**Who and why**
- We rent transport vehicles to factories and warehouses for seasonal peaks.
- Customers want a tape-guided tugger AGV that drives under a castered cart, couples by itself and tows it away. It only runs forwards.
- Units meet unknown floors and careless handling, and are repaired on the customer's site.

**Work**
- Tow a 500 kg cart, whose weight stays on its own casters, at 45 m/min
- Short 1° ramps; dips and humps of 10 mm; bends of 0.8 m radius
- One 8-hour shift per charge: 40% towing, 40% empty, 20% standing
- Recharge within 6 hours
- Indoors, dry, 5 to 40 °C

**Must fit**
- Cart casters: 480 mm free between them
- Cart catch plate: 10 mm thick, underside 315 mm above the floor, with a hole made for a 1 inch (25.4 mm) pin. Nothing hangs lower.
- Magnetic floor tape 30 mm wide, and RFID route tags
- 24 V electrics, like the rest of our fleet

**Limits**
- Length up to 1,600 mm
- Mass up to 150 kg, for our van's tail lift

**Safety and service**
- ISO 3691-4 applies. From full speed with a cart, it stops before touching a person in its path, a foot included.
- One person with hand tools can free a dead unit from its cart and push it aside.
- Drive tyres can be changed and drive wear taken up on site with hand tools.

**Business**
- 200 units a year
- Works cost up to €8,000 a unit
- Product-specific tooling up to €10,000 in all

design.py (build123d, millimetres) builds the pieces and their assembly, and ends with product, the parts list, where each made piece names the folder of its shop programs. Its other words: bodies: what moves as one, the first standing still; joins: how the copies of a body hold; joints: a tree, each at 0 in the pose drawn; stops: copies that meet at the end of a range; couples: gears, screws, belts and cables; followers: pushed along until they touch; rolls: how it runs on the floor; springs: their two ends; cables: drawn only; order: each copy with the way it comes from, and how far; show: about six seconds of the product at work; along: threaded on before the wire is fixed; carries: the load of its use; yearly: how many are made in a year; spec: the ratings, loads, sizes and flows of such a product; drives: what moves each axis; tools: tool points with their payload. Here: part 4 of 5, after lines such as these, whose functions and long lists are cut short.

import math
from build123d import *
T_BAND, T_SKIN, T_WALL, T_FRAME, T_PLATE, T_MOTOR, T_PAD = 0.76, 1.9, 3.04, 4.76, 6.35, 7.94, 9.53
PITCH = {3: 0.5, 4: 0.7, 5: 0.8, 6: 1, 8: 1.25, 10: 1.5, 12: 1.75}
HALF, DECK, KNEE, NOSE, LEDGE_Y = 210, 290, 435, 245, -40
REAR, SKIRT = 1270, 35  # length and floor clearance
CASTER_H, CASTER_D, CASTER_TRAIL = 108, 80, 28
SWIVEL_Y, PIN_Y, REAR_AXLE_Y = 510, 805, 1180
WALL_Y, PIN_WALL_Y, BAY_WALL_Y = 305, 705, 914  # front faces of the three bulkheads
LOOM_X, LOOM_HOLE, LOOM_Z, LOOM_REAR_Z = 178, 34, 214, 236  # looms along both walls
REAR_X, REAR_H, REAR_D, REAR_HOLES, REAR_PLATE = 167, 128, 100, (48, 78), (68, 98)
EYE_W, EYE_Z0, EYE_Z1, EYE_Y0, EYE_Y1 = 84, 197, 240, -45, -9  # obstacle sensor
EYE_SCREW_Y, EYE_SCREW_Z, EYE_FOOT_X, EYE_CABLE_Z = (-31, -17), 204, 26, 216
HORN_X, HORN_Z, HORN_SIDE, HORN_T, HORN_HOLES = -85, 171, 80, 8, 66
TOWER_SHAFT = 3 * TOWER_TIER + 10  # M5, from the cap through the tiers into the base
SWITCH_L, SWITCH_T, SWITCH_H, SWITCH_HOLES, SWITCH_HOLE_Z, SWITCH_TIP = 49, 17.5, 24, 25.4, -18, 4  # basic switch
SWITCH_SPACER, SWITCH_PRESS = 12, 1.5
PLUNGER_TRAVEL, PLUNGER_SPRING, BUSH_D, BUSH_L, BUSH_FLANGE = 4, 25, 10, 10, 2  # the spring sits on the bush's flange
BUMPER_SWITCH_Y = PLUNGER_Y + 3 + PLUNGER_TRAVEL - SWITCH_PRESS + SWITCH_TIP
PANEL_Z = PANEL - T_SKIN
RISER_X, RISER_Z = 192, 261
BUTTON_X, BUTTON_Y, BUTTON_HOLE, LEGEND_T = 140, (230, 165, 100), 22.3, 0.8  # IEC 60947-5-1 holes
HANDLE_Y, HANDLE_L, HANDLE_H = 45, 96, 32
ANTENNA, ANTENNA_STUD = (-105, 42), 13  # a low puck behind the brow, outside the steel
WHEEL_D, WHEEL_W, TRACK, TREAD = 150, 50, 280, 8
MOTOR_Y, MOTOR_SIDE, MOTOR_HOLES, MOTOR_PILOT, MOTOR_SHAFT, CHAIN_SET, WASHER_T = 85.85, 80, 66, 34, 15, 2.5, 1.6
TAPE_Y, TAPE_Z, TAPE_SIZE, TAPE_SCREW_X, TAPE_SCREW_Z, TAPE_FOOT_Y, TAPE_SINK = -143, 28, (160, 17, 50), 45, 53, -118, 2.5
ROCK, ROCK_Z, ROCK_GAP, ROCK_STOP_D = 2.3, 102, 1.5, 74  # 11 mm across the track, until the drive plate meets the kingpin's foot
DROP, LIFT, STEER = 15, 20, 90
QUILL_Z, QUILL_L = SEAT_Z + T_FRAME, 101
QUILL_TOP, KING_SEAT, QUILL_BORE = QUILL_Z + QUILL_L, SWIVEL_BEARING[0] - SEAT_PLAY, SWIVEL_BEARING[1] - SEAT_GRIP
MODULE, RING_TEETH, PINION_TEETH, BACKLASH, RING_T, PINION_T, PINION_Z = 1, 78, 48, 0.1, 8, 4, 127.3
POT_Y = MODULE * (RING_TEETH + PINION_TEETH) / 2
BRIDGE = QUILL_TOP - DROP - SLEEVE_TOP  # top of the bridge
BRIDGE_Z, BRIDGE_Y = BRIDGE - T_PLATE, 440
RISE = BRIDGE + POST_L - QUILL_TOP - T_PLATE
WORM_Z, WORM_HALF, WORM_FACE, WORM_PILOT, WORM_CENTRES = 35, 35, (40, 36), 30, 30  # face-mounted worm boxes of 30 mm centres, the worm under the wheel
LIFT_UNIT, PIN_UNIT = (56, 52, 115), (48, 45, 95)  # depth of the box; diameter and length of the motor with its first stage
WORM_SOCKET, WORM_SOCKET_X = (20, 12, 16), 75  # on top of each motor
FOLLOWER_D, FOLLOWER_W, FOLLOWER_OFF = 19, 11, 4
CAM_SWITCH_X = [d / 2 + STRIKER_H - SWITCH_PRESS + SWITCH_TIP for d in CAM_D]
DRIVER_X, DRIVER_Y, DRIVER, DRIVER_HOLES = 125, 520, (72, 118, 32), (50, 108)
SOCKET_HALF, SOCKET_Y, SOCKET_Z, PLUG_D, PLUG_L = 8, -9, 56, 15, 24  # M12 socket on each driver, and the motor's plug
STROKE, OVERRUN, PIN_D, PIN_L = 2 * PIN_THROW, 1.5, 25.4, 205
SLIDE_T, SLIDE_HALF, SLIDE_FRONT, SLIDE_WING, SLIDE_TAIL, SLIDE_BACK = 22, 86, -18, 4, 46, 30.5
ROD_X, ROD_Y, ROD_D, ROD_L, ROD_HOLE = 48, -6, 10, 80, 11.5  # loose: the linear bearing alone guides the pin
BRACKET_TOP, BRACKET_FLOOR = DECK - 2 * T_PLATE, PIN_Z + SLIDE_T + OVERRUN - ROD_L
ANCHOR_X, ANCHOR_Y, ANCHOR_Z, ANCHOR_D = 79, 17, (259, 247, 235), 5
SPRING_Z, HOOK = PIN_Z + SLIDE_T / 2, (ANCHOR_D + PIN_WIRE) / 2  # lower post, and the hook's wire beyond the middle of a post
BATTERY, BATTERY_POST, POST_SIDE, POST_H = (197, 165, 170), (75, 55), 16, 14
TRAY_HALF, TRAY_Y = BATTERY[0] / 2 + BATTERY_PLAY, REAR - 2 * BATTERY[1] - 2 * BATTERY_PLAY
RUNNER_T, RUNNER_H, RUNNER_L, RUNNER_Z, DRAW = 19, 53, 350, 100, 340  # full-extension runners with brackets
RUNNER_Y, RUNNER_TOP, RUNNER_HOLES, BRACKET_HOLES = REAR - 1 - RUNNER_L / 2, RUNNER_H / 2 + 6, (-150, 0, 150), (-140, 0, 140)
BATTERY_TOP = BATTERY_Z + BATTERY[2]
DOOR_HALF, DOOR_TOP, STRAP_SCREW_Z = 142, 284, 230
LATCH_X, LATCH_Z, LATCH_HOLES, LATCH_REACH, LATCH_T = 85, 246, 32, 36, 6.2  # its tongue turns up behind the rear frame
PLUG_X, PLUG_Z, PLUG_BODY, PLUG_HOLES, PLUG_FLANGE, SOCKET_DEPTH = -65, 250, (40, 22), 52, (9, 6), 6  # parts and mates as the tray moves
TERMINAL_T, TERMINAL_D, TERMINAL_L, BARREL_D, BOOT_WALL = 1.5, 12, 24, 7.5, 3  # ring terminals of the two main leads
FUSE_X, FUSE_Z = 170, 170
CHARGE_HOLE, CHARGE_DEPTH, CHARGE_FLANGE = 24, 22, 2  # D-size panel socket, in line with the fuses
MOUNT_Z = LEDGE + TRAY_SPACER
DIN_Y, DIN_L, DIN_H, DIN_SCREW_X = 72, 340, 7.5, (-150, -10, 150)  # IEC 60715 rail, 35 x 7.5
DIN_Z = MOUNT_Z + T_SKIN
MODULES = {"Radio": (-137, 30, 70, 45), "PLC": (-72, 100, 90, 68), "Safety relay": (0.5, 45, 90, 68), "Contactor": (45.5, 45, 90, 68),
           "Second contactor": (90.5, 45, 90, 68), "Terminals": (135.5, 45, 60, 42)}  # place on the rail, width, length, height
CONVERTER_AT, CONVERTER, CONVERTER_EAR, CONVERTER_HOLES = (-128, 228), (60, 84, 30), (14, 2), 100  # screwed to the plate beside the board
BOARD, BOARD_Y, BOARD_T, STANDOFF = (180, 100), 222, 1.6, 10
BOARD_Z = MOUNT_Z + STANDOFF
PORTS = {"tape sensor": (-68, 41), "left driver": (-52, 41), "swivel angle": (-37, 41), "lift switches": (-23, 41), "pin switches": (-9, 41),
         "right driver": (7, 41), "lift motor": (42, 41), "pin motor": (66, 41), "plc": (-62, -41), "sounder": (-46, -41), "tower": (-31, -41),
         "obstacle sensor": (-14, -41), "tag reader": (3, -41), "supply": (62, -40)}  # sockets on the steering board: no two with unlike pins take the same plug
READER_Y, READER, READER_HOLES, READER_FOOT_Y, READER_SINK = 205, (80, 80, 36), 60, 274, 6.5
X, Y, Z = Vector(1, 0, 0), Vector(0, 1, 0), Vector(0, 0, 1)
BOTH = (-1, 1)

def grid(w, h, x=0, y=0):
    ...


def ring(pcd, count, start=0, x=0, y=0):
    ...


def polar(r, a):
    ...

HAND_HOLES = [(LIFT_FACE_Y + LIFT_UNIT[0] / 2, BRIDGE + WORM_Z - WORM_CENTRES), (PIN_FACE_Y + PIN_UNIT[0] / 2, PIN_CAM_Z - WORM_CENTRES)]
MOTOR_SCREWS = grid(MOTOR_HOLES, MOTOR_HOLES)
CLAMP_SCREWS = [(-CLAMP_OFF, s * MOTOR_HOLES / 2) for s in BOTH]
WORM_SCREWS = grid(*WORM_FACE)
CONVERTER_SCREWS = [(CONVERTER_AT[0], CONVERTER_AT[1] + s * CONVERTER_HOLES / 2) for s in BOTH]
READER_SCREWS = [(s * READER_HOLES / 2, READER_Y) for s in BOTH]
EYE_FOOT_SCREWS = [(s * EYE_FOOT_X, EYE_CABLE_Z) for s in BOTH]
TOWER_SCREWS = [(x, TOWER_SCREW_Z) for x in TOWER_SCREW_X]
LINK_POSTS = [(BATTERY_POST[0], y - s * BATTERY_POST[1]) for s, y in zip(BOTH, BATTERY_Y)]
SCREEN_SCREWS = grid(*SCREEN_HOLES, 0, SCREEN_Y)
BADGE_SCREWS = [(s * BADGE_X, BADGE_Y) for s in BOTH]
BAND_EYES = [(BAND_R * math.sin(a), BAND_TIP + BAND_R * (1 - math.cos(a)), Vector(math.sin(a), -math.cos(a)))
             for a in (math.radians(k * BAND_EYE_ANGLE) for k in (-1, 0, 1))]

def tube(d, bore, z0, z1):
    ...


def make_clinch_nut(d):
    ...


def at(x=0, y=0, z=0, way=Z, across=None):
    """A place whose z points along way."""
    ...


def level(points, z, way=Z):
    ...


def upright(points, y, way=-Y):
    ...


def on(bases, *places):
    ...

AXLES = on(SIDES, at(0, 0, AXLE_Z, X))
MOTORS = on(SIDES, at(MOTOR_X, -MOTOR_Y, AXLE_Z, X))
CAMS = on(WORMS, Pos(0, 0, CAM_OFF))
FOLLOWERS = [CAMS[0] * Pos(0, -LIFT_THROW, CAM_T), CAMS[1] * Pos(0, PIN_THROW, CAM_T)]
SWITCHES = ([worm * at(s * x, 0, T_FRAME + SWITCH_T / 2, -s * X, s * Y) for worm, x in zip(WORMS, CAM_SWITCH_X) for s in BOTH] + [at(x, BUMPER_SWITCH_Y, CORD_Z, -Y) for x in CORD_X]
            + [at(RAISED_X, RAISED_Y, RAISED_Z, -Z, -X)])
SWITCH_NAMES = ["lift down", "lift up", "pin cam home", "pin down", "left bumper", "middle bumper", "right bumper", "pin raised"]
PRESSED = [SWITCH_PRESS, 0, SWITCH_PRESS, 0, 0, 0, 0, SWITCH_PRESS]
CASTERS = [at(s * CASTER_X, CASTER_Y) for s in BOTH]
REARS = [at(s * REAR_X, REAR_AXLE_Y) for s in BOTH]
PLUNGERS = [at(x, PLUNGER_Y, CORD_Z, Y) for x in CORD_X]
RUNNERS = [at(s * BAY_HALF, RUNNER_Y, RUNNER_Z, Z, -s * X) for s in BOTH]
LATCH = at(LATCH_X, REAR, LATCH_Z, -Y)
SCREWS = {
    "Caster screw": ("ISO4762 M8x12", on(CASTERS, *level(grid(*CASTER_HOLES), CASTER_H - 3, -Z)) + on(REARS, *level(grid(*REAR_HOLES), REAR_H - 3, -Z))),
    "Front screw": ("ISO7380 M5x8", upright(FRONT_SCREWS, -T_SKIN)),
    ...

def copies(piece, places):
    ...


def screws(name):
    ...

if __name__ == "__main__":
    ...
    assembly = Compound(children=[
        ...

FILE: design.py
        *copies(make_clinch_nut(4), upright(EYE_FOOT_SCREWS, 0, Y) + upright([(s * RISER_X, RISER_Z) for s in BOTH], KNEE + T_WALL + T_SKIN, Y)
                + level([(x, DIN_Y) for x in DIN_SCREW_X], MOUNT_Z, -Z) + [at(0, TRAY_Y + T_SKIN, STRAP_SCREW_Z, Y), at(0, REAR - T_SKIN, STRAP_SCREW_Z, -Y)]
                + level(READER_SCREWS, SKIRT + READER[2] + T_WALL) + upright([(s * TAPE_SCREW_X, TAPE_SCREW_Z) for s in BOTH], SWIVEL_Y + TAPE_Y + T_WALL, Y)
                + level(CONVERTER_SCREWS, MOUNT_Z, -Z)),  # Clinch nut
        *copies(make_clinch_nut(3), upright(TOWER_SCREWS, 0, Y)),  # Tower nut
        *copies(make_clinch_nut(3), level(SCREEN_SCREWS + BADGE_SCREWS, PANEL_Z, -Z)),  # Panel nut
        *screws("Caster screw"),  # Caster screw
        *screws("Front screw"),  # Front screw
        *screws("Sounder screw"),  # Sounder screw
        *screws("Bracket screw"),  # Bracket screw
        *screws("Sensor screw"),  # Sensor screw
        *screws("Tower screw"),  # Tower screw
        *screws("Band screw"),  # Band screw
        *screws("Eye screw"),  # Eye screw
        *screws("Bumper switch screw"),  # Bumper switch screw
        *screws("Raised switch screw"),  # Raised switch screw
        *screws("Limit switch screw"),  # Limit switch screw
        *screws("Reader foot screw"),  # Reader foot screw
        *screws("Reader screw"),  # Reader screw
        *screws("Sleeve screw"),  # Sleeve screw
        *screws("Worm foot screw"),  # Worm foot screw
        *screws("Worm face screw"),  # Worm face screw
        *screws("Striker"),  # Striker
        *screws("Block striker"),  # Block striker
        *screws("Cam set screw"),  # Cam set screw
        *screws("Driver screw"),  # Driver screw
        *screws("Kingpin screw"),  # Kingpin screw
        *screws("Trunnion screw"),  # Trunnion screw
        *screws("Wheel screw"),  # Wheel screw
        *screws("Buffer screw"),  # Buffer screw
        *screws("Block screw"),  # Block screw
        *screws("Axle set screw"),  # Axle set screw
        *copies(tube(12, 6.4, 0, WASHER_T), on(MOTORS, *level(CLAMP_SCREWS, T_MOTOR + T_PLATE))),  # Motor washer
        *screws("Motor screw"),  # Motor screw
        *screws("Clamp screw"),  # Clamp screw
        *screws("Jack screw"),  # Jack screw
        *screws("Sprocket set screw"),  # Sprocket set screw
        *screws("Sprocket screw"),  # Sprocket screw
        *screws("Guard screw"),  # Guard screw
        *screws("Tape foot screw"),  # Tape foot screw
        *screws("Tape sensor screw"),  # Tape sensor screw
        *screws("Seat screw"),  # Seat screw
        *screws("Flange screw"),  # Flange screw
        *screws("Yoke screw"),  # Yoke screw
        *screws("Pin screw"),  # Pin screw
        *screws("Guide screw"),  # Guide screw
        *screws("Hatch screw"),  # Hatch screw
        *screws("Rail screw"),  # Rail screw
        *screws("Board screw"),  # Board screw
        *screws("Converter screw"),  # Converter screw
        *screws("Mount screw"),  # Mount screw
        *screws("Screen screw"),  # Screen screw
        *screws("Badge screw"),  # Badge screw
        *screws("Handle screw"),  # Handle screw
        *screws("Panel screw"),  # Panel screw
        *screws("Riser screw"),  # Riser screw
        *screws("Lid screw"),  # Lid screw
        *screws("Plug screw"),  # Plug screw
        *screws("Terminal screw"),  # Terminal screw
        *screws("Link screw"),  # Link screw
        *screws("Fuse screw"),  # Fuse screw
        *screws("Socket screw"),  # Socket screw
        *screws("Clip screw"),  # Clip screw
        *screws("Strap screw"),  # Strap screw
        *screws("Runner screw"),  # Runner screw
        *screws("Tray screw"),  # Tray screw
        *screws("Latch screw"),  # Latch screw
        *screws("Arch screw"),  # Arch screw
    ])


# ================================================================ the product
CREAM, ZINC, BLACKENED, BLACK, GREY = "#ece9d2 paint", "zinc steel", "blackened steel", "black plastic", "#b9bcbd plastic"
STEEL, C45 = "mild steel S235", "steel C45"
MADE = {
    (STEEL, CREAM): ["Nose floor", "Side plate", "Caster pad", "Bridge", "Pin bulkhead", "Bay bulkhead", "Battery bay", "Wheel shelf", "Rear frame", "Front post", "Short rail",
                     "Long rail", "Hatch ledge", "Front plate", "Brow", "Brow plate", "Control panel", "Front lid", "Rear lid", "Pin plate", "Battery tray", "Tray end", "Battery door",
                     "Plunger bar", "Arch cover"],
    (STEEL, ZINC): ["Sensor bracket", "Band clamp", "Drive plate", "Cheek", "Axle block", "Chain guard", "Spring seat", "Lift flange", "Switch plate", "Pin bracket",
                    "Battery strap", "Electrical plate", "Rocker block", "Trunnion block", "Motor plate", "Jack lug"],
    (C45, BLACKENED): ["Axle", "Wheel hub", "Kingpin", "Bearing spacer", "Sleeve", "Lift cam", "Pin cam", "Lift yoke", "Pin block"],
    (C45, "chrome"): ["Quill"],
    ("hardened shaft steel", "chrome"): ["Tow pin"],
    ("stainless steel 303", "stainless steel"): ["Plunger"],
    ("spring steel", "#e6d21e paint"): ["Bumper band"],
    ("spring steel", BLACKENED): ["Drive spring", "Pin spring", "Bumper spring"],
    ("aluminium 5052-H32", "aluminium"): ["Tape bracket", "Reader bracket"],
    ("acetal (POM)", "white plastic"): ["Sensor pinion"],
    ("FR4", "#1c6b3a plastic"): ["Steering board"],
}


def threads(d, starts, way, length, male=False, pitch=None):
    return [{"male": male, "d": d, "pitch": pitch or PITCH[d], "from": list(Vector(p)), "to": list(Vector(p) + way * length)} for p in starts]


def bought(name, finish, material, grams, thread_list=None, **more):
    return {"bought": name, "finish": finish, "material": material, "grams": grams, **({"threads": thread_list} if thread_list else {}), **more}


def stud(d, length, pitch=None):
    return threads(d, [(0, 0)], -Z, length, True, pitch)


GEARMOTOR = "brushless gear motor 24 V 100 W 3000 rpm, 15:1 gearbox, Hall sensors, spring-applied brake, fixed lead"
LIFT_WORM, PIN_WORM = (f"self-locking worm gear motor 24 V {rating}, geared first stage, 30 mm centres, face mounting, 5 mm hexagon socket for hand winding"
                       for rating in ("40 W, 8 rpm, 20 N m", "30 W, 20 rpm, 5 N m"))
DRIVE_WHEEL, RUNNER = "flange drive wheel 150x50, cast polyurethane on an iron centre, bore 60, 400 kg", "full-extension runner 19x53x350 with bracket, 100 kg a pair"
BEARING_6906, QUARTER_TURN = "sealed ball bearing 6906, 30x47x9", "quarter-turn latch with a spring detent, 8 mm square key"
TOWER_NAME, SCREEN_NAME, POT = "LED signal tower 24 V 3 W, three tiers, wall elbow", "touch panel 7 inch 24 V 7 W", "potentiometer 5 kOhm, 340 degrees"
CASTER, FIXED, SWITCH, FOLLOWER = "swivel caster, polyurethane wheel 80, 100 kg", "rigid caster, polyurethane wheel 100, 130 kg", "plunger limit switch 24 V 5 A", "cam follower 19x11 with a short M8 stud"
WORM_THREADS = threads(5, WORM_SCREWS, -Z, 10)
BARREL, BARREL_NUT = stud(22, 14, 1), threads(22, [(0, 0)], -Z, 14, pitch=1)
pieces = {name: {"folder": name.lower().replace(" ", "_"), "material": material, "finish": finish} for (material, finish), names in MADE.items() for name in names}
pieces["Bumper band"]["flexible"] = True
pieces |= {name: {"bought": standard, "finish": ZINC} for name, (standard, _) in SCREWS.items()}
pieces |= {
    "Clinch nut": {"bought": "CLINCH M4"}, "Tower nut": {"bought": "CLINCH M3"}, "Panel nut": {"bought": "CLINCH M3"}, "Standoff": {"bought": "STANDOFF M3x10"},
    "Rocker pin": {"bought": "ISO2338 12x24"}, "Angle sensor nut": {"bought": "ISO4035 M10x0.75"},
    "Post nut": {"bought": "ISO4032 M10"}, "Guide nut": {"bought": "ISO4032 M8"}, "Antenna nut": {"bought": "ISO4035 M12"}, "Motor washer": {"bought": "ISO7089 M6"},
    "Jack nut": {"bought": "ISO4032 M5"},
    "Wheel bearing inner": {"bought": "BEARING 6204"}, "Wheel bearing outer": {"bought": "BEARING 6204"},
    "Swivel bearing inner": bought(BEARING_6906, "steel", "steel", 17), "Swivel bearing outer": bought(BEARING_6906, "steel", "steel", 30),
    "Wheel centre": bought(DRIVE_WHEEL, "#33363a paint", "cast iron", 1400), "Tyre": bought(DRIVE_WHEEL, "#b8431f plastic", "polyurethane", 210),
    "Hub circlip": bought("circlip DIN 472 47x1.75", BLACKENED, "spring steel", 7, flexible=True),
    "Axle circlip": bought("circlip DIN 471 20x1.2", BLACKENED, "spring steel", 1.3, flexible=True),
    "Kingpin circlip": bought("circlip DIN 471 30x1.5", BLACKENED, "spring steel", 3.3, flexible=True),
    "Motor key": bought("parallel key DIN 6885 5x5x16", "steel", "steel", 3), "Cam key": bought("parallel key DIN 6885 5x5x16", "steel", "steel", 3),
    "Pin washer": bought("large washer ISO 7093, 8.4x24x2", ZINC, "steel", 6),
    "Battery socket washer": bought("large washer ISO 7093, 5.3x15x1.2", ZINC, "steel", 1.5),
    "Battery socket screw": bought("shoulder screw 5x6, M4", BLACKENED, "steel", 4, stud(4, 6)),
    "Guide post": bought("shoulder screw ISO 7379 12x60, M10", BLACKENED, "steel", 75, stud(10, 16)),
    "Block guide": bought("shoulder screw ISO 7379 10x80, M8", BLACKENED, "steel", 64, stud(8, 13)),
    "Lower anchor": bought("spring post M5, 17 long", ZINC, "steel", 8, stud(5, 6)), "Upper anchor": bought("spring post M5, 38 long", ZINC, "steel", 18, stud(5, 6)),
    "Eye nut": bought("eye nut M4", "stainless steel", "stainless steel", 4, threads(4, [(0, 0)], Z, 6)),
    "Cord grip": bought("screw grip for 1.2 mm wire rope", "stainless steel", "stainless steel", 2),
    "Plunger bush": bought("flanged sintered bronze bush 6x10", "bronze", "bronze", 4),
    "Fairlead": bought("bell-mouthed wire rope guide bush 3x10, polished", "stainless steel", "stainless steel", 6),
    "Trunnion bush": bought("flanged PTFE-lined bush 12x14x12", "bronze", "bronze", 5),
    "Sleeve bush": bought("PTFE-lined wrapped bush 65x70x60, greased", "bronze", "bronze", 240),
    "Linear bearing": bought("flanged PTFE-lined plain linear bearing, 1 inch, twin length, with a wiper seat", "aluminium", "aluminium", 250),
    "Wiper": bought("rod wiper 25.4x35x6", "black rubber", "rubber NBR", 4), "Raised switch spacer": bought("spacer 4.3x8x21", "aluminium", "aluminium", 2),
    "Blanking plug": bought("blanking plug 8 for 5 mm plate", "black rubber", "rubber", 0.7), "Striker spacer": bought("spacer 4.3x8x10", "aluminium", "aluminium", 1),
    "Switch spacer": bought("spacer 4.3x8x12", "aluminium", "aluminium", 1.2), "Mount spacer": bought("spacer 4.3x8x8", "aluminium", "aluminium", 0.8),
    "Floor grommet": bought("grommet 34/28 for 5 mm plate", "black rubber", "rubber", 5), "Wall grommet": bought("grommet 34/28 for 3 mm plate", "black rubber", "rubber", 4),
    "Bridge grommet": bought("grommet 14/8 for 6 mm plate", "black rubber", "rubber", 2), "Front grommet": bought("grommet 14/8 for 2 mm plate", "black rubber", "rubber", 1.5),
    "Swivel buffer": bought("steel stop bush 6.4x15x19 with a rubber sleeve", "black rubber", "steel", 14),

    "Caster plate": bought(CASTER, ZINC, "steel", 260), "Caster fork": bought(CASTER, ZINC, "steel", 240), "Caster wheel": bought(CASTER, "#b8431f plastic", "polyurethane", 230),
    "Rear fork": bought(FIXED, ZINC, "steel", 370), "Rear wheel": bought(FIXED, "#b8431f plastic", "polyurethane", 380),
    "Drive motor": bought(GEARMOTOR, "#33363a paint", "aluminium", 2900, threads(5, MOTOR_SCREWS, -Z, 14)), "Motor shaft": bought(GEARMOTOR, "steel", "steel", 90),
    "Motor sprocket": bought("sprocket 06B, 13 teeth, bore 15 with keyway", BLACKENED, "steel", 75, threads(5, [(MOTOR_SHAFT / 2 + 2.3, 0, -10)], X, 4.2)),
    "Wheel sprocket": bought("plate sprocket 06B, 26 teeth, bore 40", BLACKENED, "steel", 135), "Chain": bought("roller chain 06B-1, 38 links", "steel", "steel", 150),
    "Lift motor": bought(LIFT_WORM, "#8d9196 paint", "aluminium", 1900, WORM_THREADS), "Lift motor shaft": bought(LIFT_WORM, "steel", "steel", 100),
    "Pin motor": bought(PIN_WORM, "#8d9196 paint", "aluminium", 1350, WORM_THREADS), "Pin motor shaft": bought(PIN_WORM, "steel", "steel", 100),
    "Follower stud": bought(FOLLOWER, "steel", "steel", 14, stud(8, 10)), "Follower roller": bought(FOLLOWER, "steel", "steel", 16),
    "Runner": bought(RUNNER, ZINC, "steel", 550), "Runner bracket": bought(RUNNER, ZINC, "steel", 550, threads(4, [(RUNNER_T / 2, y, RUNNER_TOP) for y in BRACKET_HOLES], -Z, 5)),
    "Latch": bought(QUARTER_TURN, "chrome", "zinc", 35, threads(4, [(s * LATCH_HOLES / 2, 0) for s in BOTH], Z, LATCH_T)), "Latch tongue": bought(QUARTER_TURN, ZINC, "steel", 25),
    "Switch": bought(SWITCH, BLACK, "PBT", 24), "Switch button": bought(SWITCH, "#c0281e plastic", "PBT", 1),
    "Angle sensor": bought(POT, "#27508f plastic", "aluminium", 22, stud(10, T_FRAME + 5, 0.75)), "Angle sensor shaft": bought(POT, "steel", "steel", 7),
    "Motor driver": bought("brushless motor driver 24 V 10 A with inrush limiter, enable input, speed output and through terminals for the brake, RS-485", "#2b2d30 paint", "aluminium", 300,
                           threads(12, [(-SOCKET_HALF, SOCKET_Y, SOCKET_Z)], X, 2 * SOCKET_HALF, pitch=1)),
    "Motor plug": bought("keyed round hybrid plug M12, 3 power poles of 12 A and 7 for signals", BLACK, "PA6", 12, stud(12, SOCKET_HALF, 1)),
    "Tape sensor": bought("magnetic tape sensor, 16 points, 24 V 1.5 W, RS-485", "#27508f plastic", "aluminium", 220),
    "Tag reader": bought("RFID tag reader 24 V 2 W, RS-485", "#d9b81c plastic", "PBT", 240),
    "Obstacle sensor": bought("infrared obstacle sensor 3 m, 24 V 2 W, field sets chosen by four inputs, slow zone and two-channel fail-safe stop output", "#0c0c10 plastic", "PC", 170,
                              [t for s in BOTH for t in threads(4, [(s * EYE_W / 2, y, EYE_SCREW_Z) for y in EYE_SCREW_Y], -s * X, 9)]),
    "Sounder": bought("melody sounder 24 V 3 W, M4 brass inserts", "#17142b plastic", "ABS", 80, threads(4, grid(HORN_HOLES, HORN_HOLES), Z, 6)),
    "Tower base": bought(TOWER_NAME, BLACK, "ABS", 90, threads(5, [(0, 0, 0)], X, 12)),
    "Green lamp": bought(TOWER_NAME, "#13673a plastic", "PC", 35), "Red lamp": bought(TOWER_NAME, "#a3151c plastic", "PC", 35),
    "Amber lamp": bought(TOWER_NAME, "#d2761a plastic", "PC", 35),
    "Tower cap": bought("cap with M5 centre screw for 48 mm signal towers", BLACK, "ABS", 32, threads(5, [(0, 0, 15 - TOWER_SHAFT)], -Z, 15, True)),
    "Touch panel": bought(SCREEN_NAME, "#a9a892 plastic", "ABS", 560), "Touch glass": bought(SCREEN_NAME, "#7d7f6c plastic", "glass", 40),
    "Handle": bought("bow handle 96, M4", "white paint", "aluminium", 18, threads(4, [(s * HANDLE_L / 2, 0) for s in BOTH], Z, 8)),
    "Legend plate": bought("legend plate for 22 mm operators", "#3a382e plastic", "ABS", 2), "Bezel": bought("front ring for 22 mm operators", "chrome", "zinc", 9),
    "Stop mushroom": bought("emergency stop operator 22 mm, head 40, twist to release", "#b3171a plastic", "PA6", 30, BARREL),
    "Red button": bought("push button operator 22 mm, red", "#b3171a plastic", "PA6", 12, BARREL),
    "Green button": bought("push button operator 22 mm, green", "#0f5f55 plastic", "PA6", 12, BARREL),
    "Reset button": bought("push button operator 22 mm, metal", "chrome", "zinc", 25, BARREL),
    "Release key": bought("key operator 22 mm, blue, spring return, key free only at rest", "#27508f plastic", "zinc", 45, BARREL),
    "Isolator knob": bought("rotary operator 22 mm", BLACK, "PA6", 16, BARREL),
    "Contact block": bought("contact block with ring nut, two contacts, 24 V 10 A", "#3a3c40 plastic", "PA6", 30, BARREL_NUT),
    "Isolator": bought("isolator switch 24 V 40 A with ring nut", "#3a3c40 plastic", "PA6", 110, BARREL_NUT),
    "DIN rail": bought("mounting rail IEC 60715, 35 x 7.5", ZINC, "steel", 125),
    "Radio": bought("wireless serial modem 24 V 2 W, rail clip", "#27508f plastic", "ABS", 110), "PLC": bought("PLC 24 V 6 W, 16 in, 16 out, RS-485, rail clip", GREY, "ABS", 420),
    "Safety relay": bought("configurable safety relay 24 V 4 W, PL d, eight two-channel inputs, two speed inputs, feedback loop, four outputs of two contacts, rail clip",
                           "#e0c21c plastic", "PA6", 320),
    "Contactor": bought("DC contactor 24 V 32 A, three poles and a mirror contact, coil 3 W, rail clip", "#3a3c40 plastic", "PA6", 380),
    "Converter": bought("isolated DC converter 24 V to 24 V 60 W, flanged case", GREY, "ABS", 220), "Terminals": bought("terminal block 24 V 41 A with four branch fuses, rail clip", GREY, "PA6", 110),
    "Antenna": bought("low puck antenna 2.4 GHz, M12", "white plastic", "ABS", 35, stud(12, ANTENNA_STUD)),
    "Battery": bought("lithium iron phosphate (LiFePO4) battery 12.8 V 50 Ah, built-in 50 A BMS with cell protection, balancing and thermistor, rated for series use",
                      "#26282b plastic", "ABS", 6500, threads(6, [(s * BATTERY_POST[0], BATTERY_POST[1], BATTERY[2] + POST_H) for s in BOTH], -Z, 12)),
    "Link fuse": bought("insulated battery link with a 30 A fuse, 32 V", BLACK, "copper", 30), "Terminal boot": bought("battery terminal boot for a bolted lead", "black rubber", "rubber", 10),
    "Ring terminal": bought("crimped ring terminal 6 mm2, M6, 48 A", "tin", "copper", 4),
    "Battery pad": bought("self-adhesive foam strip 30x6", "black rubber", "foam", 9), "Battery liner": bought("self-adhesive foam strip 30x3", "black rubber", "foam", 2),
    "Loom clip": bought("rubber-lined P-clip 26, M4", ZINC, "steel", 12),
    "Charging socket": bought("three-pole charging socket 16 A, D-size flange, switched: the plug opens two normally closed contacts", BLACK, "PA6", 24),
    "End clamp": bought("screw end clamp for 35 mm rail", GREY, "PA6", 14),
    "Battery socket": bought("blind-mate drawer socket, two poles, 50 A, touch-safe, floating flange", "#c0281e plastic", "PC", 35),
    "Battery plug": bought("blind-mate drawer plug, two poles, 50 A, touch-safe, M3 brass inserts", "#c0281e plastic", "PC", 40,
                           threads(3, [(s * PLUG_HOLES / 2, 0) for s in BOTH], Z, PLUG_FLANGE[1])),
    "Fuse holder": bought("fuse holder with a 15 A fuse, 32 V", BLACK, "PA6", 60), "Door pull": bought("recessed pull, clip-in", BLACK, "PA6", 14),
}


def n(name, *numbers):
    """Copies by their numbers; all of a set of screws if none is given."""
    return [f"{name}-{k}" for k in numbers or range(1, len(SCREWS[name][1]) + 1)]


def first(name, count):
    return n(name, *range(1, count + 1))


def each(*names, number=1):
    return [f"{name}-{number}" for name in names]


def share(name, k, parts=2):
    """The k-th share of a set of screws."""
    size = len(SCREWS[name][1]) // parts
    return n(name)[(k - 1) * size:k * size]


def hinge(name, base, place, axis, **more):
    return {"name": name, "type": "hinge", "on": base, "moves": name, "at": list(place.position), "axis": list(axis), **more}


def slide(name, place, axis, travel, **more):
    return {"name": name, "type": "slide", "on": "frame", "moves": name, "at": list(place.position), "axis": list(axis), "range": travel, **more}


def put(names, way=None, travel=40, **more):
    names = [names] if isinstance(names, str) else names
    return {"put": names, **({"from": list(way), "travel": travel} if way else {}), **more}


def group(name, *steps):
    return {"group": name, "steps": list(steps)}


# ---------------------------------------------------------------- bodies and joints
HANDS, CAM_NAMES, BUMPERS = ("right", "left"), ("lift", "pin"), ("left plunger", "middle plunger", "right plunger")
bodies = {
    "frame": ["Nose floor-1"],
    "suspension": each("Quill", "Spring seat", "Lift flange", "Lift yoke", "Angle sensor", "Angle sensor nut") + first("Swivel bearing outer", 2)
    + n("Seat screw") + n("Flange screw") + n("Yoke screw"),
    "swivel": each("Kingpin", "Bearing spacer", "Kingpin circlip", "Rocker block") + first("Swivel bearing inner", 2) + first("Rocker pin", 2) + n("Kingpin screw"),
    "bogie": each("Drive plate", "Axle", "Tape bracket", "Tape sensor", "Swivel buffer") + first("Wheel bearing inner", 4) + first("Motor washer", 4) + n("Clinch nut", 12, 13)
    + [c for name in ("Trunnion block", "Trunnion bush", "Cheek", "Axle block", "Axle circlip", "Drive motor", "Motor plate", "Jack lug", "Jack nut", "Chain", "Chain guard")
       for c in first(name, 2)]
    + [c for name in ("Trunnion screw", "Buffer screw", "Block screw", "Axle set screw", "Motor screw", "Clamp screw", "Jack screw", "Guard screw", "Tape foot screw",
                      "Tape sensor screw") for c in n(name)],
    "angle sensor": each("Angle sensor shaft", "Sensor pinion"),
    "tow pin": each("Tow pin", "Pin block", "Pin washer", "Pin screw", "Striker spacer", "Block striker") + first("Lower anchor", 2),
    "battery tray": each("Battery tray", "Tray end", "Battery door", "Door pull", "Latch", "Battery strap", "Battery pad", "Battery plug", "Link fuse") + first("Battery liner", 6)
    + [c for name in ("Battery", "Ring terminal", "Terminal boot", "Runner bracket") for c in first(name, 2)] + n("Clinch nut", 8, 9)
    + [c for name in ("Strap screw", "Plug screw", "Link screw", "Terminal screw", "Tray screw", "Latch screw") for c in n(name)],
    "latch": each("Latch tongue"),
}
joints = [slide("suspension", at(0, SWIVEL_Y, BRIDGE), Z, [-DROP, RISE]),
          hinge("swivel", "suspension", at(0, SWIVEL_Y, QUILL_Z), Z, range=[-STEER, STEER]),
          hinge("bogie", "swivel", at(0, SWIVEL_Y, ROCK_Z), Y, range=[-ROCK, ROCK], after={"lift cam": 180}, holds_by="load"),  # the floor sets it; over a level floor it is free once lifted
          slide("battery tray", RUNNERS[0], Y, [0, DRAW], after={"latch": 90}, holds_by=["Latch tongue-1", "Rear frame-1"]),
          hinge("latch", "battery tray", LATCH, -Y, range=[0, 90], holds_by=each("Latch", "Latch tongue")),
          hinge("angle sensor", "suspension", at(0, SWIVEL_Y + POT_Y, QUILL_Z), Z),
          slide("tow pin", at(0, PIN_Y, BRACKET_TOP), Z, [SLIDE_T + OVERRUN - ROD_L, OVERRUN])]
couples = [{"follows": "angle sensor", "drive": "swivel", "ratio": -RING_TEETH / PINION_TEETH, "between": ["Sensor pinion-1", "Kingpin-1"]}]
# the spring presses the suspension down until the wheels meet the floor, and from there the roller lifts it
followers = [{"joint": "suspension", "between": ["Lift yoke-1", "Follower roller-1"], "pushed": True},
             {"joint": "tow pin", "between": ["Pin block-1", "Follower roller-2"], "toward": 1}]
stops = [{"joint": "suspension", "at": -DROP, "between": ["Lift flange-1", "Sleeve-1"]}, {"joint": "suspension", "at": RISE, "between": ["Lift flange-1", "Guide post-1"]},
         *[{"joint": "swivel", "at": s * STEER, "between": ["Swivel buffer-1", "Spring seat-1"]} for s in BOTH],
         *[{"joint": "bogie", "at": s * ROCK, "between": ["Drive plate-1", "Kingpin-1"]} for s in BOTH],
         {"joint": "battery tray", "at": 0, "between": ["Battery door-1", "Rear frame-1"]}, {"joint": "battery tray", "at": DRAW, "between": each("Runner bracket", "Runner")},
         *[{"joint": "latch", "at": end, "between": each("Latch tongue", "Latch")} for end in (0, 90)],
         {"joint": "tow pin", "at": OVERRUN, "between": ["Pin block-1", "Block guide-1"]},
         {"joint": "tow pin", "at": SLIDE_T + OVERRUN - ROD_L, "between": ["Pin block-1", "Pin bracket-1"]}]
springs = [{"copy": "Drive spring-1", "from": ["frame", [0, SWIVEL_Y, BRIDGE]], "to": ["suspension", [0, SWIVEL_Y, QUILL_Z]]}]
drives, wheels = [], []
for k, (hand, cam) in enumerate(zip(HANDS, CAM_NAMES), 1):
    side, s = HANDS[-k], BOTH[k - 1]
    bodies[f"{hand} wheel"] = (each("Wheel hub", "Wheel centre", "Tyre", "Wheel sprocket", "Hub circlip", number=k) + n("Wheel bearing outer", 2 * k - 1, 2 * k)
                               + share("Sprocket screw", k) + share("Wheel screw", k))
    bodies[f"{hand} motor"] = each("Motor shaft", "Motor key", "Motor sprocket", "Sprocket set screw", number=k)
    bodies[f"{cam} cam"] = each(f"{cam.capitalize()} cam", f"{cam.capitalize()} motor shaft") + each("Cam key", "Cam set screw", "Striker", "Follower stud", number=k)
    bodies[f"{cam} roller"] = n("Follower roller", k)
    bodies |= {f"{side} caster": n("Caster fork", k), f"{side} caster wheel": n("Caster wheel", k), f"{side} rear wheel": n("Rear wheel", k)}
    joints += [hinge(f"{hand} wheel", "bogie", AXLES[k - 1] * Pos(0, 0, TRACK / 2), X), hinge(f"{hand} motor", "bogie", MOTORS[k - 1], X),
               hinge(f"{cam} cam", "frame", CAMS[k - 1], Y, range=[0, 180]), hinge(f"{cam} roller", f"{cam} cam", FOLLOWERS[k - 1] * Pos(0, 0, FOLLOWER_W), Y),
               hinge(f"{side} caster", "frame", CASTERS[k - 1] * Pos(0, 0, CASTER_H - 10), Z),
               hinge(f"{side} caster wheel", f"{side} caster", CASTERS[k - 1] * Pos(0, CASTER_TRAIL, CASTER_D / 2), X),
               hinge(f"{side} rear wheel", "frame", REARS[k - 1] * Pos(0, 0, REAR_D / 2), X)]
    couples.append({"follows": f"{hand} motor", "drive": f"{hand} wheel", "between": each("Motor sprocket", "Wheel sprocket", number=k), "belt": f"Chain-{k}"})
    springs.append({"copy": f"Pin spring-{k}", "from": ["frame", [s * ANCHOR_X, PIN_Y + ANCHOR_Y, ANCHOR_Z[0] + HOOK]],
                    "to": ["tow pin", [s * ANCHOR_X, PIN_Y + ANCHOR_Y, SPRING_Z - HOOK]]})
    wheels += [[f"{hand} wheel", f"Tyre-{k}"], [f"{side} caster wheel", f"Caster wheel-{k}"], [f"{side} rear wheel", f"Rear wheel-{k}"]]
    # 0.32 N m through 30:1 at 85%: the pair pulls 213 N, and 373 N at peak; the drivers limit it to 45 m/min
    drives.append({"joint": f"{hand} wheel", "by": each("Drive motor", "Motor shaft", number=k), "rated": 8, "peak": 14, "speed": 570, "brake": True})
# the lift asks 16 N m and the pin 4; neither motor has a brake, their worms lock themselves
drives += [{"joint": "lift cam", "by": each("Lift motor", "Lift motor shaft"), "rated": 20, "peak": 30, "speed": 48, "brake": True},
           {"joint": "pin cam", "by": each("Pin motor", "Pin motor shaft"), "rated": 5, "peak": 8, "speed": 120, "brake": True}]
for k, (name, place) in enumerate(zip(BUMPERS, PLUNGERS), 1):  # the band, by its cord, is the load that holds each plunger out against its spring
    bodies[name] = each("Plunger", "Eye nut", number=k)
    joints.append(slide(name, place * Pos(0, 0, -PLUNGER_SPRING), Y, [-1, PLUNGER_TRAVEL], holds_by="load"))
    stops += [{"joint": name, "at": end, "between": [f"{piece}-{k}", f"Plunger bush-{k}"]} for end, piece in ((-1, "Plunger"), (PLUNGER_TRAVEL, "Eye nut"))]
    springs.append({"copy": f"Bumper spring-{k}", "from": ["frame", list((place * Pos(0, 0, -PLUNGER_SPRING)).position)], "to": [name, list(place.position)]})
for k, (name, place, pressed, presser) in enumerate(zip(SWITCH_NAMES, SWITCHES, PRESSED, n("Striker", 1, 1, 2, 2) + first("Plunger", 3) + ["Block striker-1"]), 1):
    bodies[f"{name} switch"] = n("Switch button", k)
    joints.append(slide(f"{name} switch", place, -Plane(place).z_dir, [-pressed, 2 * SWITCH_PRESS - pressed]))
    followers.append({"joint": f"{name} switch", "between": [f"Switch button-{k}", presser], "toward": -1})

# ---------------------------------------------------------------- joins: welds are MIG: a plug weld at each tab, ground flush, and stitched fillets on the long seams and under the rails
joins = [[a, b, "weld"] for a in each("Nose floor", "Bridge", "Pin bulkhead", "Bay bulkhead", "Rear frame") for b in first("Side plate", 2)]
joins += [[f"{name}-{k}", f"Side plate-{2 - k % 2}", "weld"] for name, count in (("Caster pad", 2), ("Wheel shelf", 2), ("Front post", 2), ("Short rail", 4), ("Long rail", 2),
                                                                                   ("Hatch ledge", 2)) for k in range(1, count + 1)]
joins += [[a, b, "weld"] for b, others in (("Nose floor-1", first("Caster pad", 2) + first("Front post", 2) + ["Plunger bar-1"]), ("Bridge-1", ["Pin bulkhead-1"]),
                                           ("Battery bay-1", each("Bay bulkhead", "Rear frame") + first("Wheel shelf", 2)), ("Drive plate-1", first("Cheek", 2)),
                                           ("Brow-1", first("Brow plate", 2)), ("Front plate-1", first("Brow plate", 2)),
                                           ("Battery tray-1", each("Tray end", "Battery door"))) for a in others]
joins += [[a, b, "press"] for b, others in (("Plunger bar-1", first("Plunger bush", 3)), ("Nose floor-1", first("Fairlead", 3)), ("Rocker block-1", first("Rocker pin", 2)),
                                            ("Front plate-1", n("Clinch nut", 1, 2) + first("Tower nut", 2)),
                                            ("Control panel-1", n("Clinch nut", 3, 4) + first("Panel nut", 6)), ("Electrical plate-1", n("Clinch nut", 5, 6, 7, 14, 15) + first("Standoff", 6)),
                                            ("Battery strap-1", n("Clinch nut", 8, 9)), ("Reader bracket-1", n("Clinch nut", 10, 11)), ("Tape bracket-1", n("Clinch nut", 12, 13)),
                                            ("Sleeve-1", ["Sleeve bush-1"]), ("Linear bearing-1", ["Wiper-1"]),
                                            ("Angle sensor shaft-1", ["Sensor pinion-1"]), ("Quill-1", first("Swivel bearing outer", 2)),
                                            ("Wheel hub-1", n("Wheel bearing outer", 1, 2)), ("Wheel hub-2", n("Wheel bearing outer", 3, 4))) for a in others]
ON_RAIL = each("Radio", "PLC", "Safety relay") + first("Contactor", 2) + ["Terminals-1"] + first("End clamp", 2)
joins += [[module, "DIN rail-1", "snap"] for module in ON_RAIL] + [["Door pull-1", "Battery door-1", "snap"], ["Kingpin circlip-1", "Kingpin-1", "snap"]]
joins += [[a, b, "glue"] for b, others in (("Battery strap-1", ["Battery pad-1"]), ("Battery tray-1", first("Battery liner", 4)), ("Tray end-1", ["Battery liner-5"]),
                                           ("Battery door-1", ["Battery liner-6"]), ("Touch panel-1", ["Touch glass-1"])) for a in others]
for k in (1, 2):
    joins += [[f"Hub circlip-{k}", f"Wheel hub-{k}", "snap"], [f"Axle circlip-{k}", "Axle-1", "snap"], [f"Trunnion bush-{k}", f"Trunnion block-{k}", "press"],
              [f"Terminal boot-{k}", f"Battery-{k}", "press"], [f"Jack lug-{k}", f"Motor plate-{k}", "weld"]]


# ---------------------------------------------------------------- order of assembly
def cam_steps(k):
    """Cam, striker, roller and limit switches on a worm gearmotor."""
    return [put(share("Worm face screw", k), -Y, 15), put(f"Cam key-{k}", -Y, 20), put(f"{CAM_NAMES[k - 1].capitalize()} cam-1", -Y, 20), put(f"Cam set screw-{k}", X, 31), put(f"Striker-{k}", -X, 12),
            put(each("Follower stud", "Follower roller", number=k), -Y, 14),
            *[put(each("Switch", "Switch button", number=j), -Y, 20) for j in (2 * k - 1, 2 * k)], put(share("Limit switch screw", k), -Y, 25)]


def motor_steps(k, out):
    """The motor is screwed to its plate on the bench; the clamp screws stay loose until the chain is on."""
    return [group(f"motor {k}", put(f"Motor plate-{k}"), put(f"Jack lug-{k}", out.cross(Z), 10), put(each("Drive motor", "Motor shaft", number=k), -out, 40),
                  put(share("Motor screw", k), out, 25)),
            put(f"@motor {k}", out.cross(Z), 110), put(n("Motor washer", 2 * k - 1, 2 * k), out, 10), put(share("Clamp screw", k), out, 20)]


def wheel_steps(k, out):
    """The jack screw sets the chain last, with guard and wheel on; then the clamp screws and its nut are tightened."""
    return [put(f"Motor key-{k}", out.cross(Z), 8), put(f"Motor sprocket-{k}", out, 25), put(f"Sprocket set screw-{k}", out.cross(Z), 10),
            group(f"wheel {k}", put(f"Wheel hub-{k}"), *[put(each("Wheel bearing inner", "Wheel bearing outer", number=j), out, 45) for j in (2 * k - 1, 2 * k)],
                  put(f"Hub circlip-{k}", out, 15), put(f"Wheel sprocket-{k}", -out, 12), put(share("Sprocket screw", k), -out, 15)),
            put(f"@wheel {k}", out, 70), put(f"Axle circlip-{k}", out, 15), put(f"Chain-{k}", in_place="wound"),  # laid round and closed by its joining link
            put(f"Chain guard-{k}", Z, 90), put(each("Wheel centre", "Tyre", number=k), out, 50), put(share("Wheel screw", k), out, 20),
            put(f"Jack nut-{k}", out.cross(Z), 10), put(f"Jack screw-{k}", out.cross(Z), 30)]


def trunnion_steps(k, out):
    return [put(f"Rocker pin-{k}", out, 15), group(f"trunnion {k}", put(f"Trunnion block-{k}"), put(f"Trunnion bush-{k}", -out, 15)), put(f"@trunnion {k}", out, 15)]


def wall_steps(k, inward):
    """A side plate, with the small plates tabbed into it."""
    return [put(f"Side plate-{k}"), put(each("Caster pad", "Wheel shelf", "Front post", "Long rail", "Hatch ledge", number=k) + n("Short rail", k, k + 2), inward, 15)]


order = [
    *wall_steps(1, X), group("nose", put("Nose floor-1"), put("Plunger bar-1", -Z, 15)), put("@nose", X, 140), put("Pin bulkhead-1", X), put("Bridge-1", X),
    group("bay", put("Battery bay-1"), put("Bay bulkhead-1", -Y, 15), put("Rear frame-1", Y, 15)), put("@bay", X, 90),
    group("right wall", *wall_steps(2, -X)), put("@right wall", X, 140),
    put(n("Floor grommet", 1, 2), Y, 15), put("Floor grommet-3", Z, 15), put(first("Wall grommet", 3), Y, 15), put("Bridge grommet-1", Z, 15),
    put(first("Fairlead", 3), -Y, 15), put(first("Plunger bush", 3), Y, 15), put(first("Bumper spring", 3), -Z, 70), put(first("Plunger", 3), Y, 50), put(first("Eye nut", 3), -Y, 7),
    put(first("Switch spacer", 6), -Z, 80), *[put(each("Switch", "Switch button", number=k), -Z, 80) for k in (5, 6, 7)], put(n("Bumper switch screw"), -Z),
    *[put(each("Caster plate", "Caster fork", "Caster wheel", number=k), -Z, 80) for k in (1, 2)],
    *[put(each("Rear fork", "Rear wheel", number=k), -Z, 100) for k in (1, 2)], put(n("Caster screw"), -Z, 15),
    group("reader bracket", put("Reader bracket-1"), put(n("Clinch nut", 10, 11), Z, 10)),
    put("@reader bracket", -Z, 90), put(n("Reader foot screw"), -Z, 12), put("Tag reader-1", -Z), put(n("Reader screw"), -Z, 45),
    *[step for k, way in ((1, X), (2, -X)) for step in (put(each("Runner", "Runner bracket", number=k), Y, 370), put(share("Runner screw", k), way, 30))],
    put("Battery socket-1", Y), put(first("Battery socket washer", 2), Y, 12), put(first("Battery socket screw", 2), Y, 15),
    put("Fuse holder-1", Y), put(n("Fuse screw"), Y, 36),
    put("Charging socket-1", Y, 40), put(n("Socket screw"), Y, 12), put(first("Loom clip", 2), -Y, 25), put(n("Clip screw"), Z, 12),
    group("sleeve", put("Sleeve-1"), put("Sleeve bush-1", Z, 65)), put("@sleeve", Z, 130), put(n("Sleeve screw"), Z, 15),
    group("lift", put(each("Lift motor", "Lift motor shaft")), put("Switch plate-1", -Y, 25), *cam_steps(1)), put("@lift", Z, 110), put(n("Worm foot screw"), Z, 20),
    put(first("Motor driver", 2), Z, 90), put(n("Driver screw"), Z, 12),
    group("drive unit",
          put("Drive plate-1"), put(first("Cheek", 2), -Z), group("rocker", put("Rocker block-1"), *trunnion_steps(1, Y), *trunnion_steps(2, -Y)), put("@rocker", -Z, 100),
          put(n("Trunnion screw"), Z, 20), put("Kingpin-1", Z, 10), put(n("Kingpin screw"), -Z, 45), put("Swivel buffer-1", Z, 10), put(n("Buffer screw"), Z, 30),
          put(first("Axle block", 2), -Z, 70), put(share("Block screw", 1), X, 20), put(share("Block screw", 2), -X, 20), put("Axle-1", X, 250), put(n("Axle set screw"), -Z, 12),
          *motor_steps(1, X), *motor_steps(2, -X), *wheel_steps(1, X), *wheel_steps(2, -X), put(n("Guard screw"), Z, 12),
          group("tape bracket", put("Tape bracket-1"), put(n("Clinch nut", 12, 13), Y, 10)),
          put("@tape bracket", Z, 100), put(n("Tape foot screw"), Z, 12), put("Tape sensor-1", -Y), put(n("Tape sensor screw"), -Y, 25),
          group("quill", put("Quill-1"), put(each("Swivel bearing inner", "Swivel bearing outer"), -Z, 15), put("Bearing spacer-1", Z, 95),
                put(each("Swivel bearing inner", "Swivel bearing outer", number=2), Z, 15), put("Spring seat-1", -Z, 10), put(n("Seat screw"), -Z, 15),
                put(each("Angle sensor", "Angle sensor shaft"), Z, 25), put("Angle sensor nut-1", -Z, 15), put("Sensor pinion-1", -Z, 10)),
          put("@quill", Z, 125), put("Kingpin circlip-1", Z, 15), put("Drive spring-1", Z, 120)),
    put("@drive unit", -Z, 250), put("Motor plug-1", X, 12), put("Motor plug-2", -X, 12),
    group("lift flange", put("Lift flange-1"), put("Lift yoke-1", Z, 10), put(n("Yoke screw"), -Z, 20)),
    put("@lift flange", Z, 70), put(n("Flange screw"), Z, 20), put("Guide post-1", Z, 80), put("Post nut-1", path=[[0, 0, -14], [-123, 0, 0], [0, 0, -200]]),
    group("pin unit",
          put("Pin bracket-1"), put(each("Pin motor", "Pin motor shaft"), Y, 25), *cam_steps(2), put("Linear bearing-1", Z, 120),
          put(first("Raised switch spacer", 2), -Y, 20), put(each("Switch", "Switch button", number=8), -X, 80), put(n("Raised switch screw"), -Y, 45),
          group("pin block", put("Pin block-1"), put(first("Lower anchor", 2), Y, 10), put("Striker spacer-1", Z, 10), put("Block striker-1", Z, 20)), put("@pin block", -Y, 80),
          put(first("Block guide", 2), Z, 220), put(first("Guide nut", 2), -Z, 12), put("Tow pin-1", Z, 150), put("Pin washer-1", -Z, 70), put("Pin screw-1", -Z, 85),
          *[put(f"Pin spring-{k}", path=[[0, 17, 0], [s * 30, 0, 0]]) for k, s in enumerate(BOTH, 1)], put(first("Upper anchor", 2), -Y, 50),
          put("Wiper-1", Z, 75), put("Pin plate-1", Z, 70), put(n("Guide screw"), Z, 25)),
    put("@pin unit", Z, 230), put(n("Hatch screw"), Z, 20),
    put(first("Mount spacer", 4), Z, 130),
    group("electrics", put("Electrical plate-1"), put(n("Clinch nut", 5, 6, 7, 14, 15) + first("Standoff", 6), -Z, 15), put("DIN rail-1", Z, 10), put(n("Rail screw"), Z, 10),
          *[put(module, Z, 15) for module in ON_RAIL], put(each("Steering board", "Converter"), Z, 10), put(n("Board screw") + n("Converter screw"), Z, 10)),
    put("@electrics", Z, 170), put(n("Mount screw"), Z, 20),
    group("front", put("Front plate-1"), group("brow", put("Brow-1"), put(first("Brow plate", 2), Y, 55)), put("@brow", -Y, 10),
          put(n("Clinch nut", 1, 2) + first("Tower nut", 2), Y, 10), put("Front grommet-1", -Y, 10), put("Sounder-1", -Y, 10), put(n("Sounder screw"), Y, 10),
          put("Sensor bracket-1", -Y, 50), put(n("Bracket screw"), -Y, 10), put("Obstacle sensor-1", -Y, 50), put(share("Sensor screw", 1), -X, 12), put(share("Sensor screw", 2), X, 12),
          put(each("Tower base", "Green lamp", "Red lamp", "Amber lamp"), -Y, 50), put("Tower cap-1", -X, 160), put(n("Tower screw"), -Y, 15)),
    put("@front", -Y, 50), put(n("Front screw"), -Y, 12),
    group("bumper", put("Bumper band-1"), *[step for k, (_, _, out) in enumerate(BAND_EYES, 1) for step in (put(f"Eye screw-{k}", out, 10), put(f"Eye nut-{k + 3}", -out, 10))]),
    put("@bumper", -Y, 80), put(first("Band clamp", 2), -Z, 70), put(share("Band screw", 1), -X, 15), put(share("Band screw", 2), X, 15),
    put(first("Cord grip", 3), in_place="threaded"),
    group("panel", put("Control panel-1"), put(n("Clinch nut", 3, 4), Y, 10), put(first("Panel nut", 6), -Z, 10), put(each("Touch panel", "Touch glass"), Z),
          put(n("Screen screw") + n("Badge screw"), Z, 10), put("Antenna-1", Z, 16), put("Antenna nut-1", -Z, 16),
          put("Handle-1", Z, 10), put(n("Handle screw"), -Z, 12), put(first("Legend plate", 7), Z, 10), put(first("Bezel", 7), Z, 10),
          put(each("Stop mushroom", "Green button", "Isolator knob", "Reset button", "Release key") + first("Red button", 2), Z, 30), put(first("Contact block", 6) + ["Isolator-1"], -Z, 20)),
    put("@panel", Z, 110), put(n("Panel screw"), Z, 12),
    group("batteries", put("Battery tray-1"), put("Tray end-1", -Y, 10), put("Battery door-1", Y, 10), put(first("Battery liner", 6), Z, 230),
          put("Battery-1", Z, 200), put("Battery-2", Z, 250),
          group("strap", put("Battery strap-1"), put("Clinch nut-8", Y, 10), put("Clinch nut-9", -Y, 10), put("Battery pad-1", -Z, 10)), put("@strap", Z, 80),
          put("Strap screw-1", -Y, 10), put("Strap screw-2", Y, 10), put("Door pull-1", Y, 20), put("Battery plug-1", -Y, 10), put(n("Plug screw"), Y, 10),
          put(first("Ring terminal", 2), Z, 20), put(n("Terminal screw"), Z, 15), put(first("Terminal boot", 2), Z, 30), put("Link fuse-1", Z, 20), put(n("Link screw"), Z, 15)),
    put("@batteries", Y, 380), put(n("Tray screw"), Z, 12), put(each("Latch", "Latch tongue"), path=[[0, -16, 0], [0, 0, 60]]), put(n("Latch screw"), Y, 10),
    *[step for k, out in ((1, -X), (2, X)) for step in (put([f"Arch cover-{k}", *n("Blanking plug", 2 * k - 1, 2 * k)], out, 15), put(share("Arch screw", k), out, 10))],
    put(each("Front lid", "Rear lid"), Z, 50), put(n("Lid screw"), Z, 12), put(n("Riser screw"), -Y, 12),
]

# ---------------------------------------------------------------- cables
# Battery rail, 24 V 30 A: two batteries in series by a link that holds the 30 A fuse, drawer plug, isolator, terminals; 6 mm2. The charging socket joins it before the isolator, by a 15 A fuse.
# The LiFePO4 pair gives 25.6 V, and takes an off-board LiFePO4 charger of 28.4 V and 10 A with no float or equalising stage.
# The terminals fuse each branch for its wire: 10 A for each motor driver, 7.5 A for the board, 4 A for the converter.
# Drive rail, 24 V 20 A: terminals, a pole of both contactors in series, each motor driver (8 A peak each; 1.5 mm2); their third poles feed the board's relays
# (lift and pin motor, 3 A each). The drivers limit their inrush, and their logic lives on the board rail.
# Logic rail, 24 V 2.5 A: terminals, converter, then PLC (with touch panel and radio, 0.6 A) and safety relay (with both contactor coils and both brakes, 1 A).
# Board rail, 24 V 7.5 A: terminals, steering board, and behind its 2 A fuse the sensors, tower and sounder.
# Each driver reaches its motor's phases and Hall sensors by one lead through the kingpin, and takes its orders from the board on RS-485.
# Each brake (0.3 A) is fed by the safety relay alone, through two contacts in series; the driver only passes its two cores on to the motor's lead.
# The same yellow lead carries the driver's enable and brings back the wheel's speed pulses.
# Board: tape sensor, tag reader and PLC on RS-485; swivel angle on an analogue input; five limit switches and the slow zone on 24 V inputs; tower and sounder on outputs.
# PLC: the green button starts, and both red buttons stop. It drives at 20 m/min at most, unless a route tag grants 45 for a set length of straight.
# Stop circuit: the mushroom, the bumper switches, the obstacle sensor's stop output and the charging socket's two closed contacts each have a two-channel input of the
# safety relay. It cuts both brake coils and both enables, and drops each contactor by its own output; it won't start again until both mirror contacts have closed.
# Fields: by route tag the PLC picks one on four select lines, which the safety relay reads too. Towing: 1.1 m wide. Empty: 0.55 m wide. Both stop at 0.7 m, where
# the train needs 0.5 m from 45 m/min, and slow it to 6 m/min at 2 m. Under a cart and at stations: 0.46 m wide and 0.15 m long; the safety relay stops it there above 6 m/min.
# The bumper is relied on only at 6 m/min: 630 kg on 325 N of grip stop in 10 mm, after 13 mm of delay and 2.5 of plunger travel. A leg has 33 mm at the band's ends, 98 in the middle.
# Release: the key switch is an input of the safety relay. That opens the brakes only from standstill, with the mushroom out and both contactors proved open,
# and closes them when the key is let go, the mushroom is struck or the wheels pass 15 m/min. Nothing bridges a contactor.
# With the contactors open or no power at all, a hex key winds the drive up and the pin down.
RED, DARK, SIGNAL, ORANGE, YELLOW = "red rubber", "black rubber", "grey plastic", "#e07818 plastic", "#e0c21c plastic"


def cable(d, finish, *corners, body="frame"):
    """A cable along corners, each bent to 3.5 diameters; a corner lies on that body unless another is named after it."""
    owners = [c[3] if len(c) > 3 else body for c in corners]
    points = [Vector(c[:3]) for c in corners]
    ways = [(b - a).normalized() for a, b in zip(points, points[1:])]
    through = [(owners[0], points[0], ways[0])]
    for owner, p, u, v in zip(owners[1:], points[1:], ways, ways[1:]):
        half = math.acos(min(u.dot(v), 1)) / 2
        lead = max(3.5 * d * math.tan(half), d)
        through += [(owner, p - u * lead, u), (owner, p + v * lead, v)]
    through.append((owners[-1], points[-1], ways[-1]))
    return {"d": d, "finish": finish, "through": [[owner, [round(c, 2) for c in p], [round(c, 4) for c in way]] for owner, p, way in through]}


def loom(side, place, *stations, radius=8.5):
    """Corners of a place in a wall's loom, six to the turn: 0 before the first bulkhead, 1 behind it, 2 at the bridge, 3 and 4 at the pin bulkhead."""
    dx, dz = polar(radius, math.radians(60 * place))
    spine = [(WALL_Y - 27, LOOM_Z), (WALL_Y + 30, LOOM_Z), (BRIDGE_Y - 10, BRIDGE + 15), (PIN_WALL_Y - 25, LOOM_REAR_Z), (PIN_WALL_Y + 30, LOOM_REAR_Z)]
    return [(side * (LOOM_X + dx), spine[k][0], spine[k][1] + dz) for k in stations]


def port(name, z=0):
    """A socket of the steering board, or the point over it at that height."""
    return PORTS[name][0], BOARD_Y + PORTS[name][1], z or BOARD_Z + BOARD_T


def terminal(name, x=0, z=25, out=0, side=1):
    """A terminal in a module's rear or front face, or a point that far out from it."""
    return MODULES[name][0] + x, DIN_Y + side * (MODULES[name][2] / 2 + out), DIN_Z + z


def lead(name, x=0, z=25, out=20, side=1):
    return [terminal(name, x, z, 0, side), terminal(name, x, z, out, side)]


def shoulder(name, x, z, side=1):
    """A terminal on a module's rear or front shoulder, and the point over it at that height."""
    x, y, _ = terminal(name, x, 0, -8, side)
    return [(x, y, DIN_Z + DIN_H + 40), (x, y, z)]


def from_board(name, side, place, *stations):
    return [port(name), port(name, 206 - 0.4 * abs(PORTS[name][0])), *loom(side, place, 0, *stations)]


POST_Z, BAY_Y, OVER_KING = BATTERY_TOP + POST_H + BARREL_D / 2 - 1, BAY_WALL_Y + T_WALL, QUILL_TOP + 16
SOCKET_SIDE, WALL_RUN, PLUG_END = PLUG_X + PLUG_HOLES / 2, BAY_Y + PLUG_FLANGE[0] / 2, DRIVER_X - SOCKET_HALF - PLUG_L
WORM_PLUG_X = WORM_HALF + WORM_SOCKET_X

LIFT_PLUG, PIN_PLUG = ((y, z + (unit[1] + WORM_SOCKET[1]) / 2) for (y, z), unit in zip(HAND_HOLES, (LIFT_UNIT, PIN_UNIT)))
OVER_RAIL, CONVERTER_FRONT = DIN_Z + DIN_H + MODULES["PLC"][3] + 3.5, CONVERTER_AT[1] - CONVERTER[1] / 2
EYE_LEADS = ring(4.2, 3, 90, 0, EYE_CABLE_Z)  # side by side in the grommet: to the board, the PLC and the safety relay
LIFT_Z, SWITCH_X, SWITCH_OFF = BRIDGE + WORM_Z, [x + SWITCH_H for x in CAM_SWITCH_X], T_FRAME + SWITCH_T / 2
BLOCK_Z, SWITCH_BACK, DRIVER_FRONT = PANEL_Z - 36, BUMPER_SWITCH_Y + SWITCH_H, DRIVER_Y - DRIVER[1] / 2 + 6
cables = [
    # battery rail
    cable(6, RED, (-75, LINK_POSTS[0][1] - TERMINAL_L, POST_Z), (-75, 1020, POST_Z), (-75, 965, PLUG_Z), (-75, TRAY_Y, PLUG_Z), body="battery tray"),
    cable(6, DARK, (TERMINAL_L - 75, LINK_POSTS[1][1], POST_Z), (-20, LINK_POSTS[1][1], POST_Z), (-55, 1020, POST_Z), (-55, 965, PLUG_Z), (-55, TRAY_Y, PLUG_Z), body="battery tray"),
    cable(6, RED, (SOCKET_SIDE, WALL_RUN, PLUG_Z - 3.5), (105, WALL_RUN, PLUG_Z - 3.5), (140, BAY_Y + 28, LOOM_REAR_Z + 2), (LOOM_X + 8.5, BAY_Y + 28, LOOM_REAR_Z),
          *loom(1, 0, 3, 2, 1, 0), (LOOM_X + 20, BUTTON_Y[0], BLOCK_Z), (BUTTON_X + 23, BUTTON_Y[0], BLOCK_Z)),
    cable(6, DARK, (SOCKET_SIDE, WALL_RUN, PLUG_Z + 3.5), (105, WALL_RUN, PLUG_Z + 3.5), (140, BAY_Y + 28, LOOM_REAR_Z + 9), (LOOM_X + 4.25, BAY_Y + 28, LOOM_REAR_Z + 7.36),
          *loom(1, 1, 3, 2, 1, 0), (LOOM_X + 4, 200, 170), *lead("Terminals", 14, 20, 35)[::-1]),
    cable(6, RED, (BUTTON_X, BUTTON_Y[0], PANEL_Z - 54), (BUTTON_X, BUTTON_Y[0], DIN_Z + 20), terminal("Terminals", BUTTON_X - MODULES["Terminals"][0], 20)),
    # charging
    cable(4, RED, (FUSE_X + 4, REAR - CHARGE_DEPTH, FUSE_Z), (FUSE_X + 4, BAY_Y + 30, FUSE_Z)),
    cable(4, RED, (FUSE_X - 18, WALL_RUN, FUSE_Z + 30), (FUSE_X - 18, WALL_RUN, PLUG_Z - 9), (SOCKET_SIDE, WALL_RUN, PLUG_Z - 9)),
    cable(4, DARK, (FUSE_X - 4, REAR - CHARGE_DEPTH, FUSE_Z), (FUSE_X - 4, 1050, FUSE_Z), (FUSE_X - 30, BAY_Y + 55, PLUG_Z + 9), (FUSE_X - 40, WALL_RUN, PLUG_Z + 9),
          (SOCKET_SIDE, WALL_RUN, PLUG_Z + 9)),
    # drive rail
    cable(6, DARK, *lead("Terminals", -8, 10, 36, -1), *lead("Contactor", 14, 10, 21, -1)[::-1]),
    cable(6, RED, *lead("Terminals", -15, 28, 42), *lead("Second contactor", -14, 28, 27)[::-1]),
    cable(6, RED, *lead("Second contactor", 0, 34, 21, -1), *lead("Contactor", 0, 34, 21, -1)[::-1]),
    cable(7, ORANGE, *lead("Contactor", 12, 10, 38), (LOOM_X + 12, 155, DIN_Z + 10), (LOOM_X + 12, 215, 165), *loom(1, 5, 0, 1),
          (DRIVER_X + 9, 425, BRIDGE + 18), (DRIVER_X + 9, DRIVER_FRONT, BRIDGE + 18)),
    cable(7, ORANGE, *lead("Contactor", -6, 12, 47), (-LOOM_X - 2, 164, 146), *loom(-1, 5, 0, 1), (-DRIVER_X - 9, 425, BRIDGE + 18), (-DRIVER_X - 9, DRIVER_FRONT, BRIDGE + 18)),
    *[cable(4, RED, *lead(name, x, 42, 20), (PORTS["supply"][0] + pin, *port("supply", DIN_Z + 42)[1:]), (PORTS["supply"][0] + pin, *port("supply")[1:]))
      for name, x, pin in (("Contactor", 6, -5), ("Second contactor", -8, 0))],
    cable(5, DARK, *from_board("lift motor", 1, 3, 1, 2), (LOOM_X - 6, *LIFT_PLUG), (WORM_PLUG_X, *LIFT_PLUG)),
    cable(5, DARK, *from_board("pin motor", 1, 2, 1, 2, 3, 4), (LOOM_X - 4, *PIN_PLUG), (WORM_PLUG_X, *PIN_PLUG)),
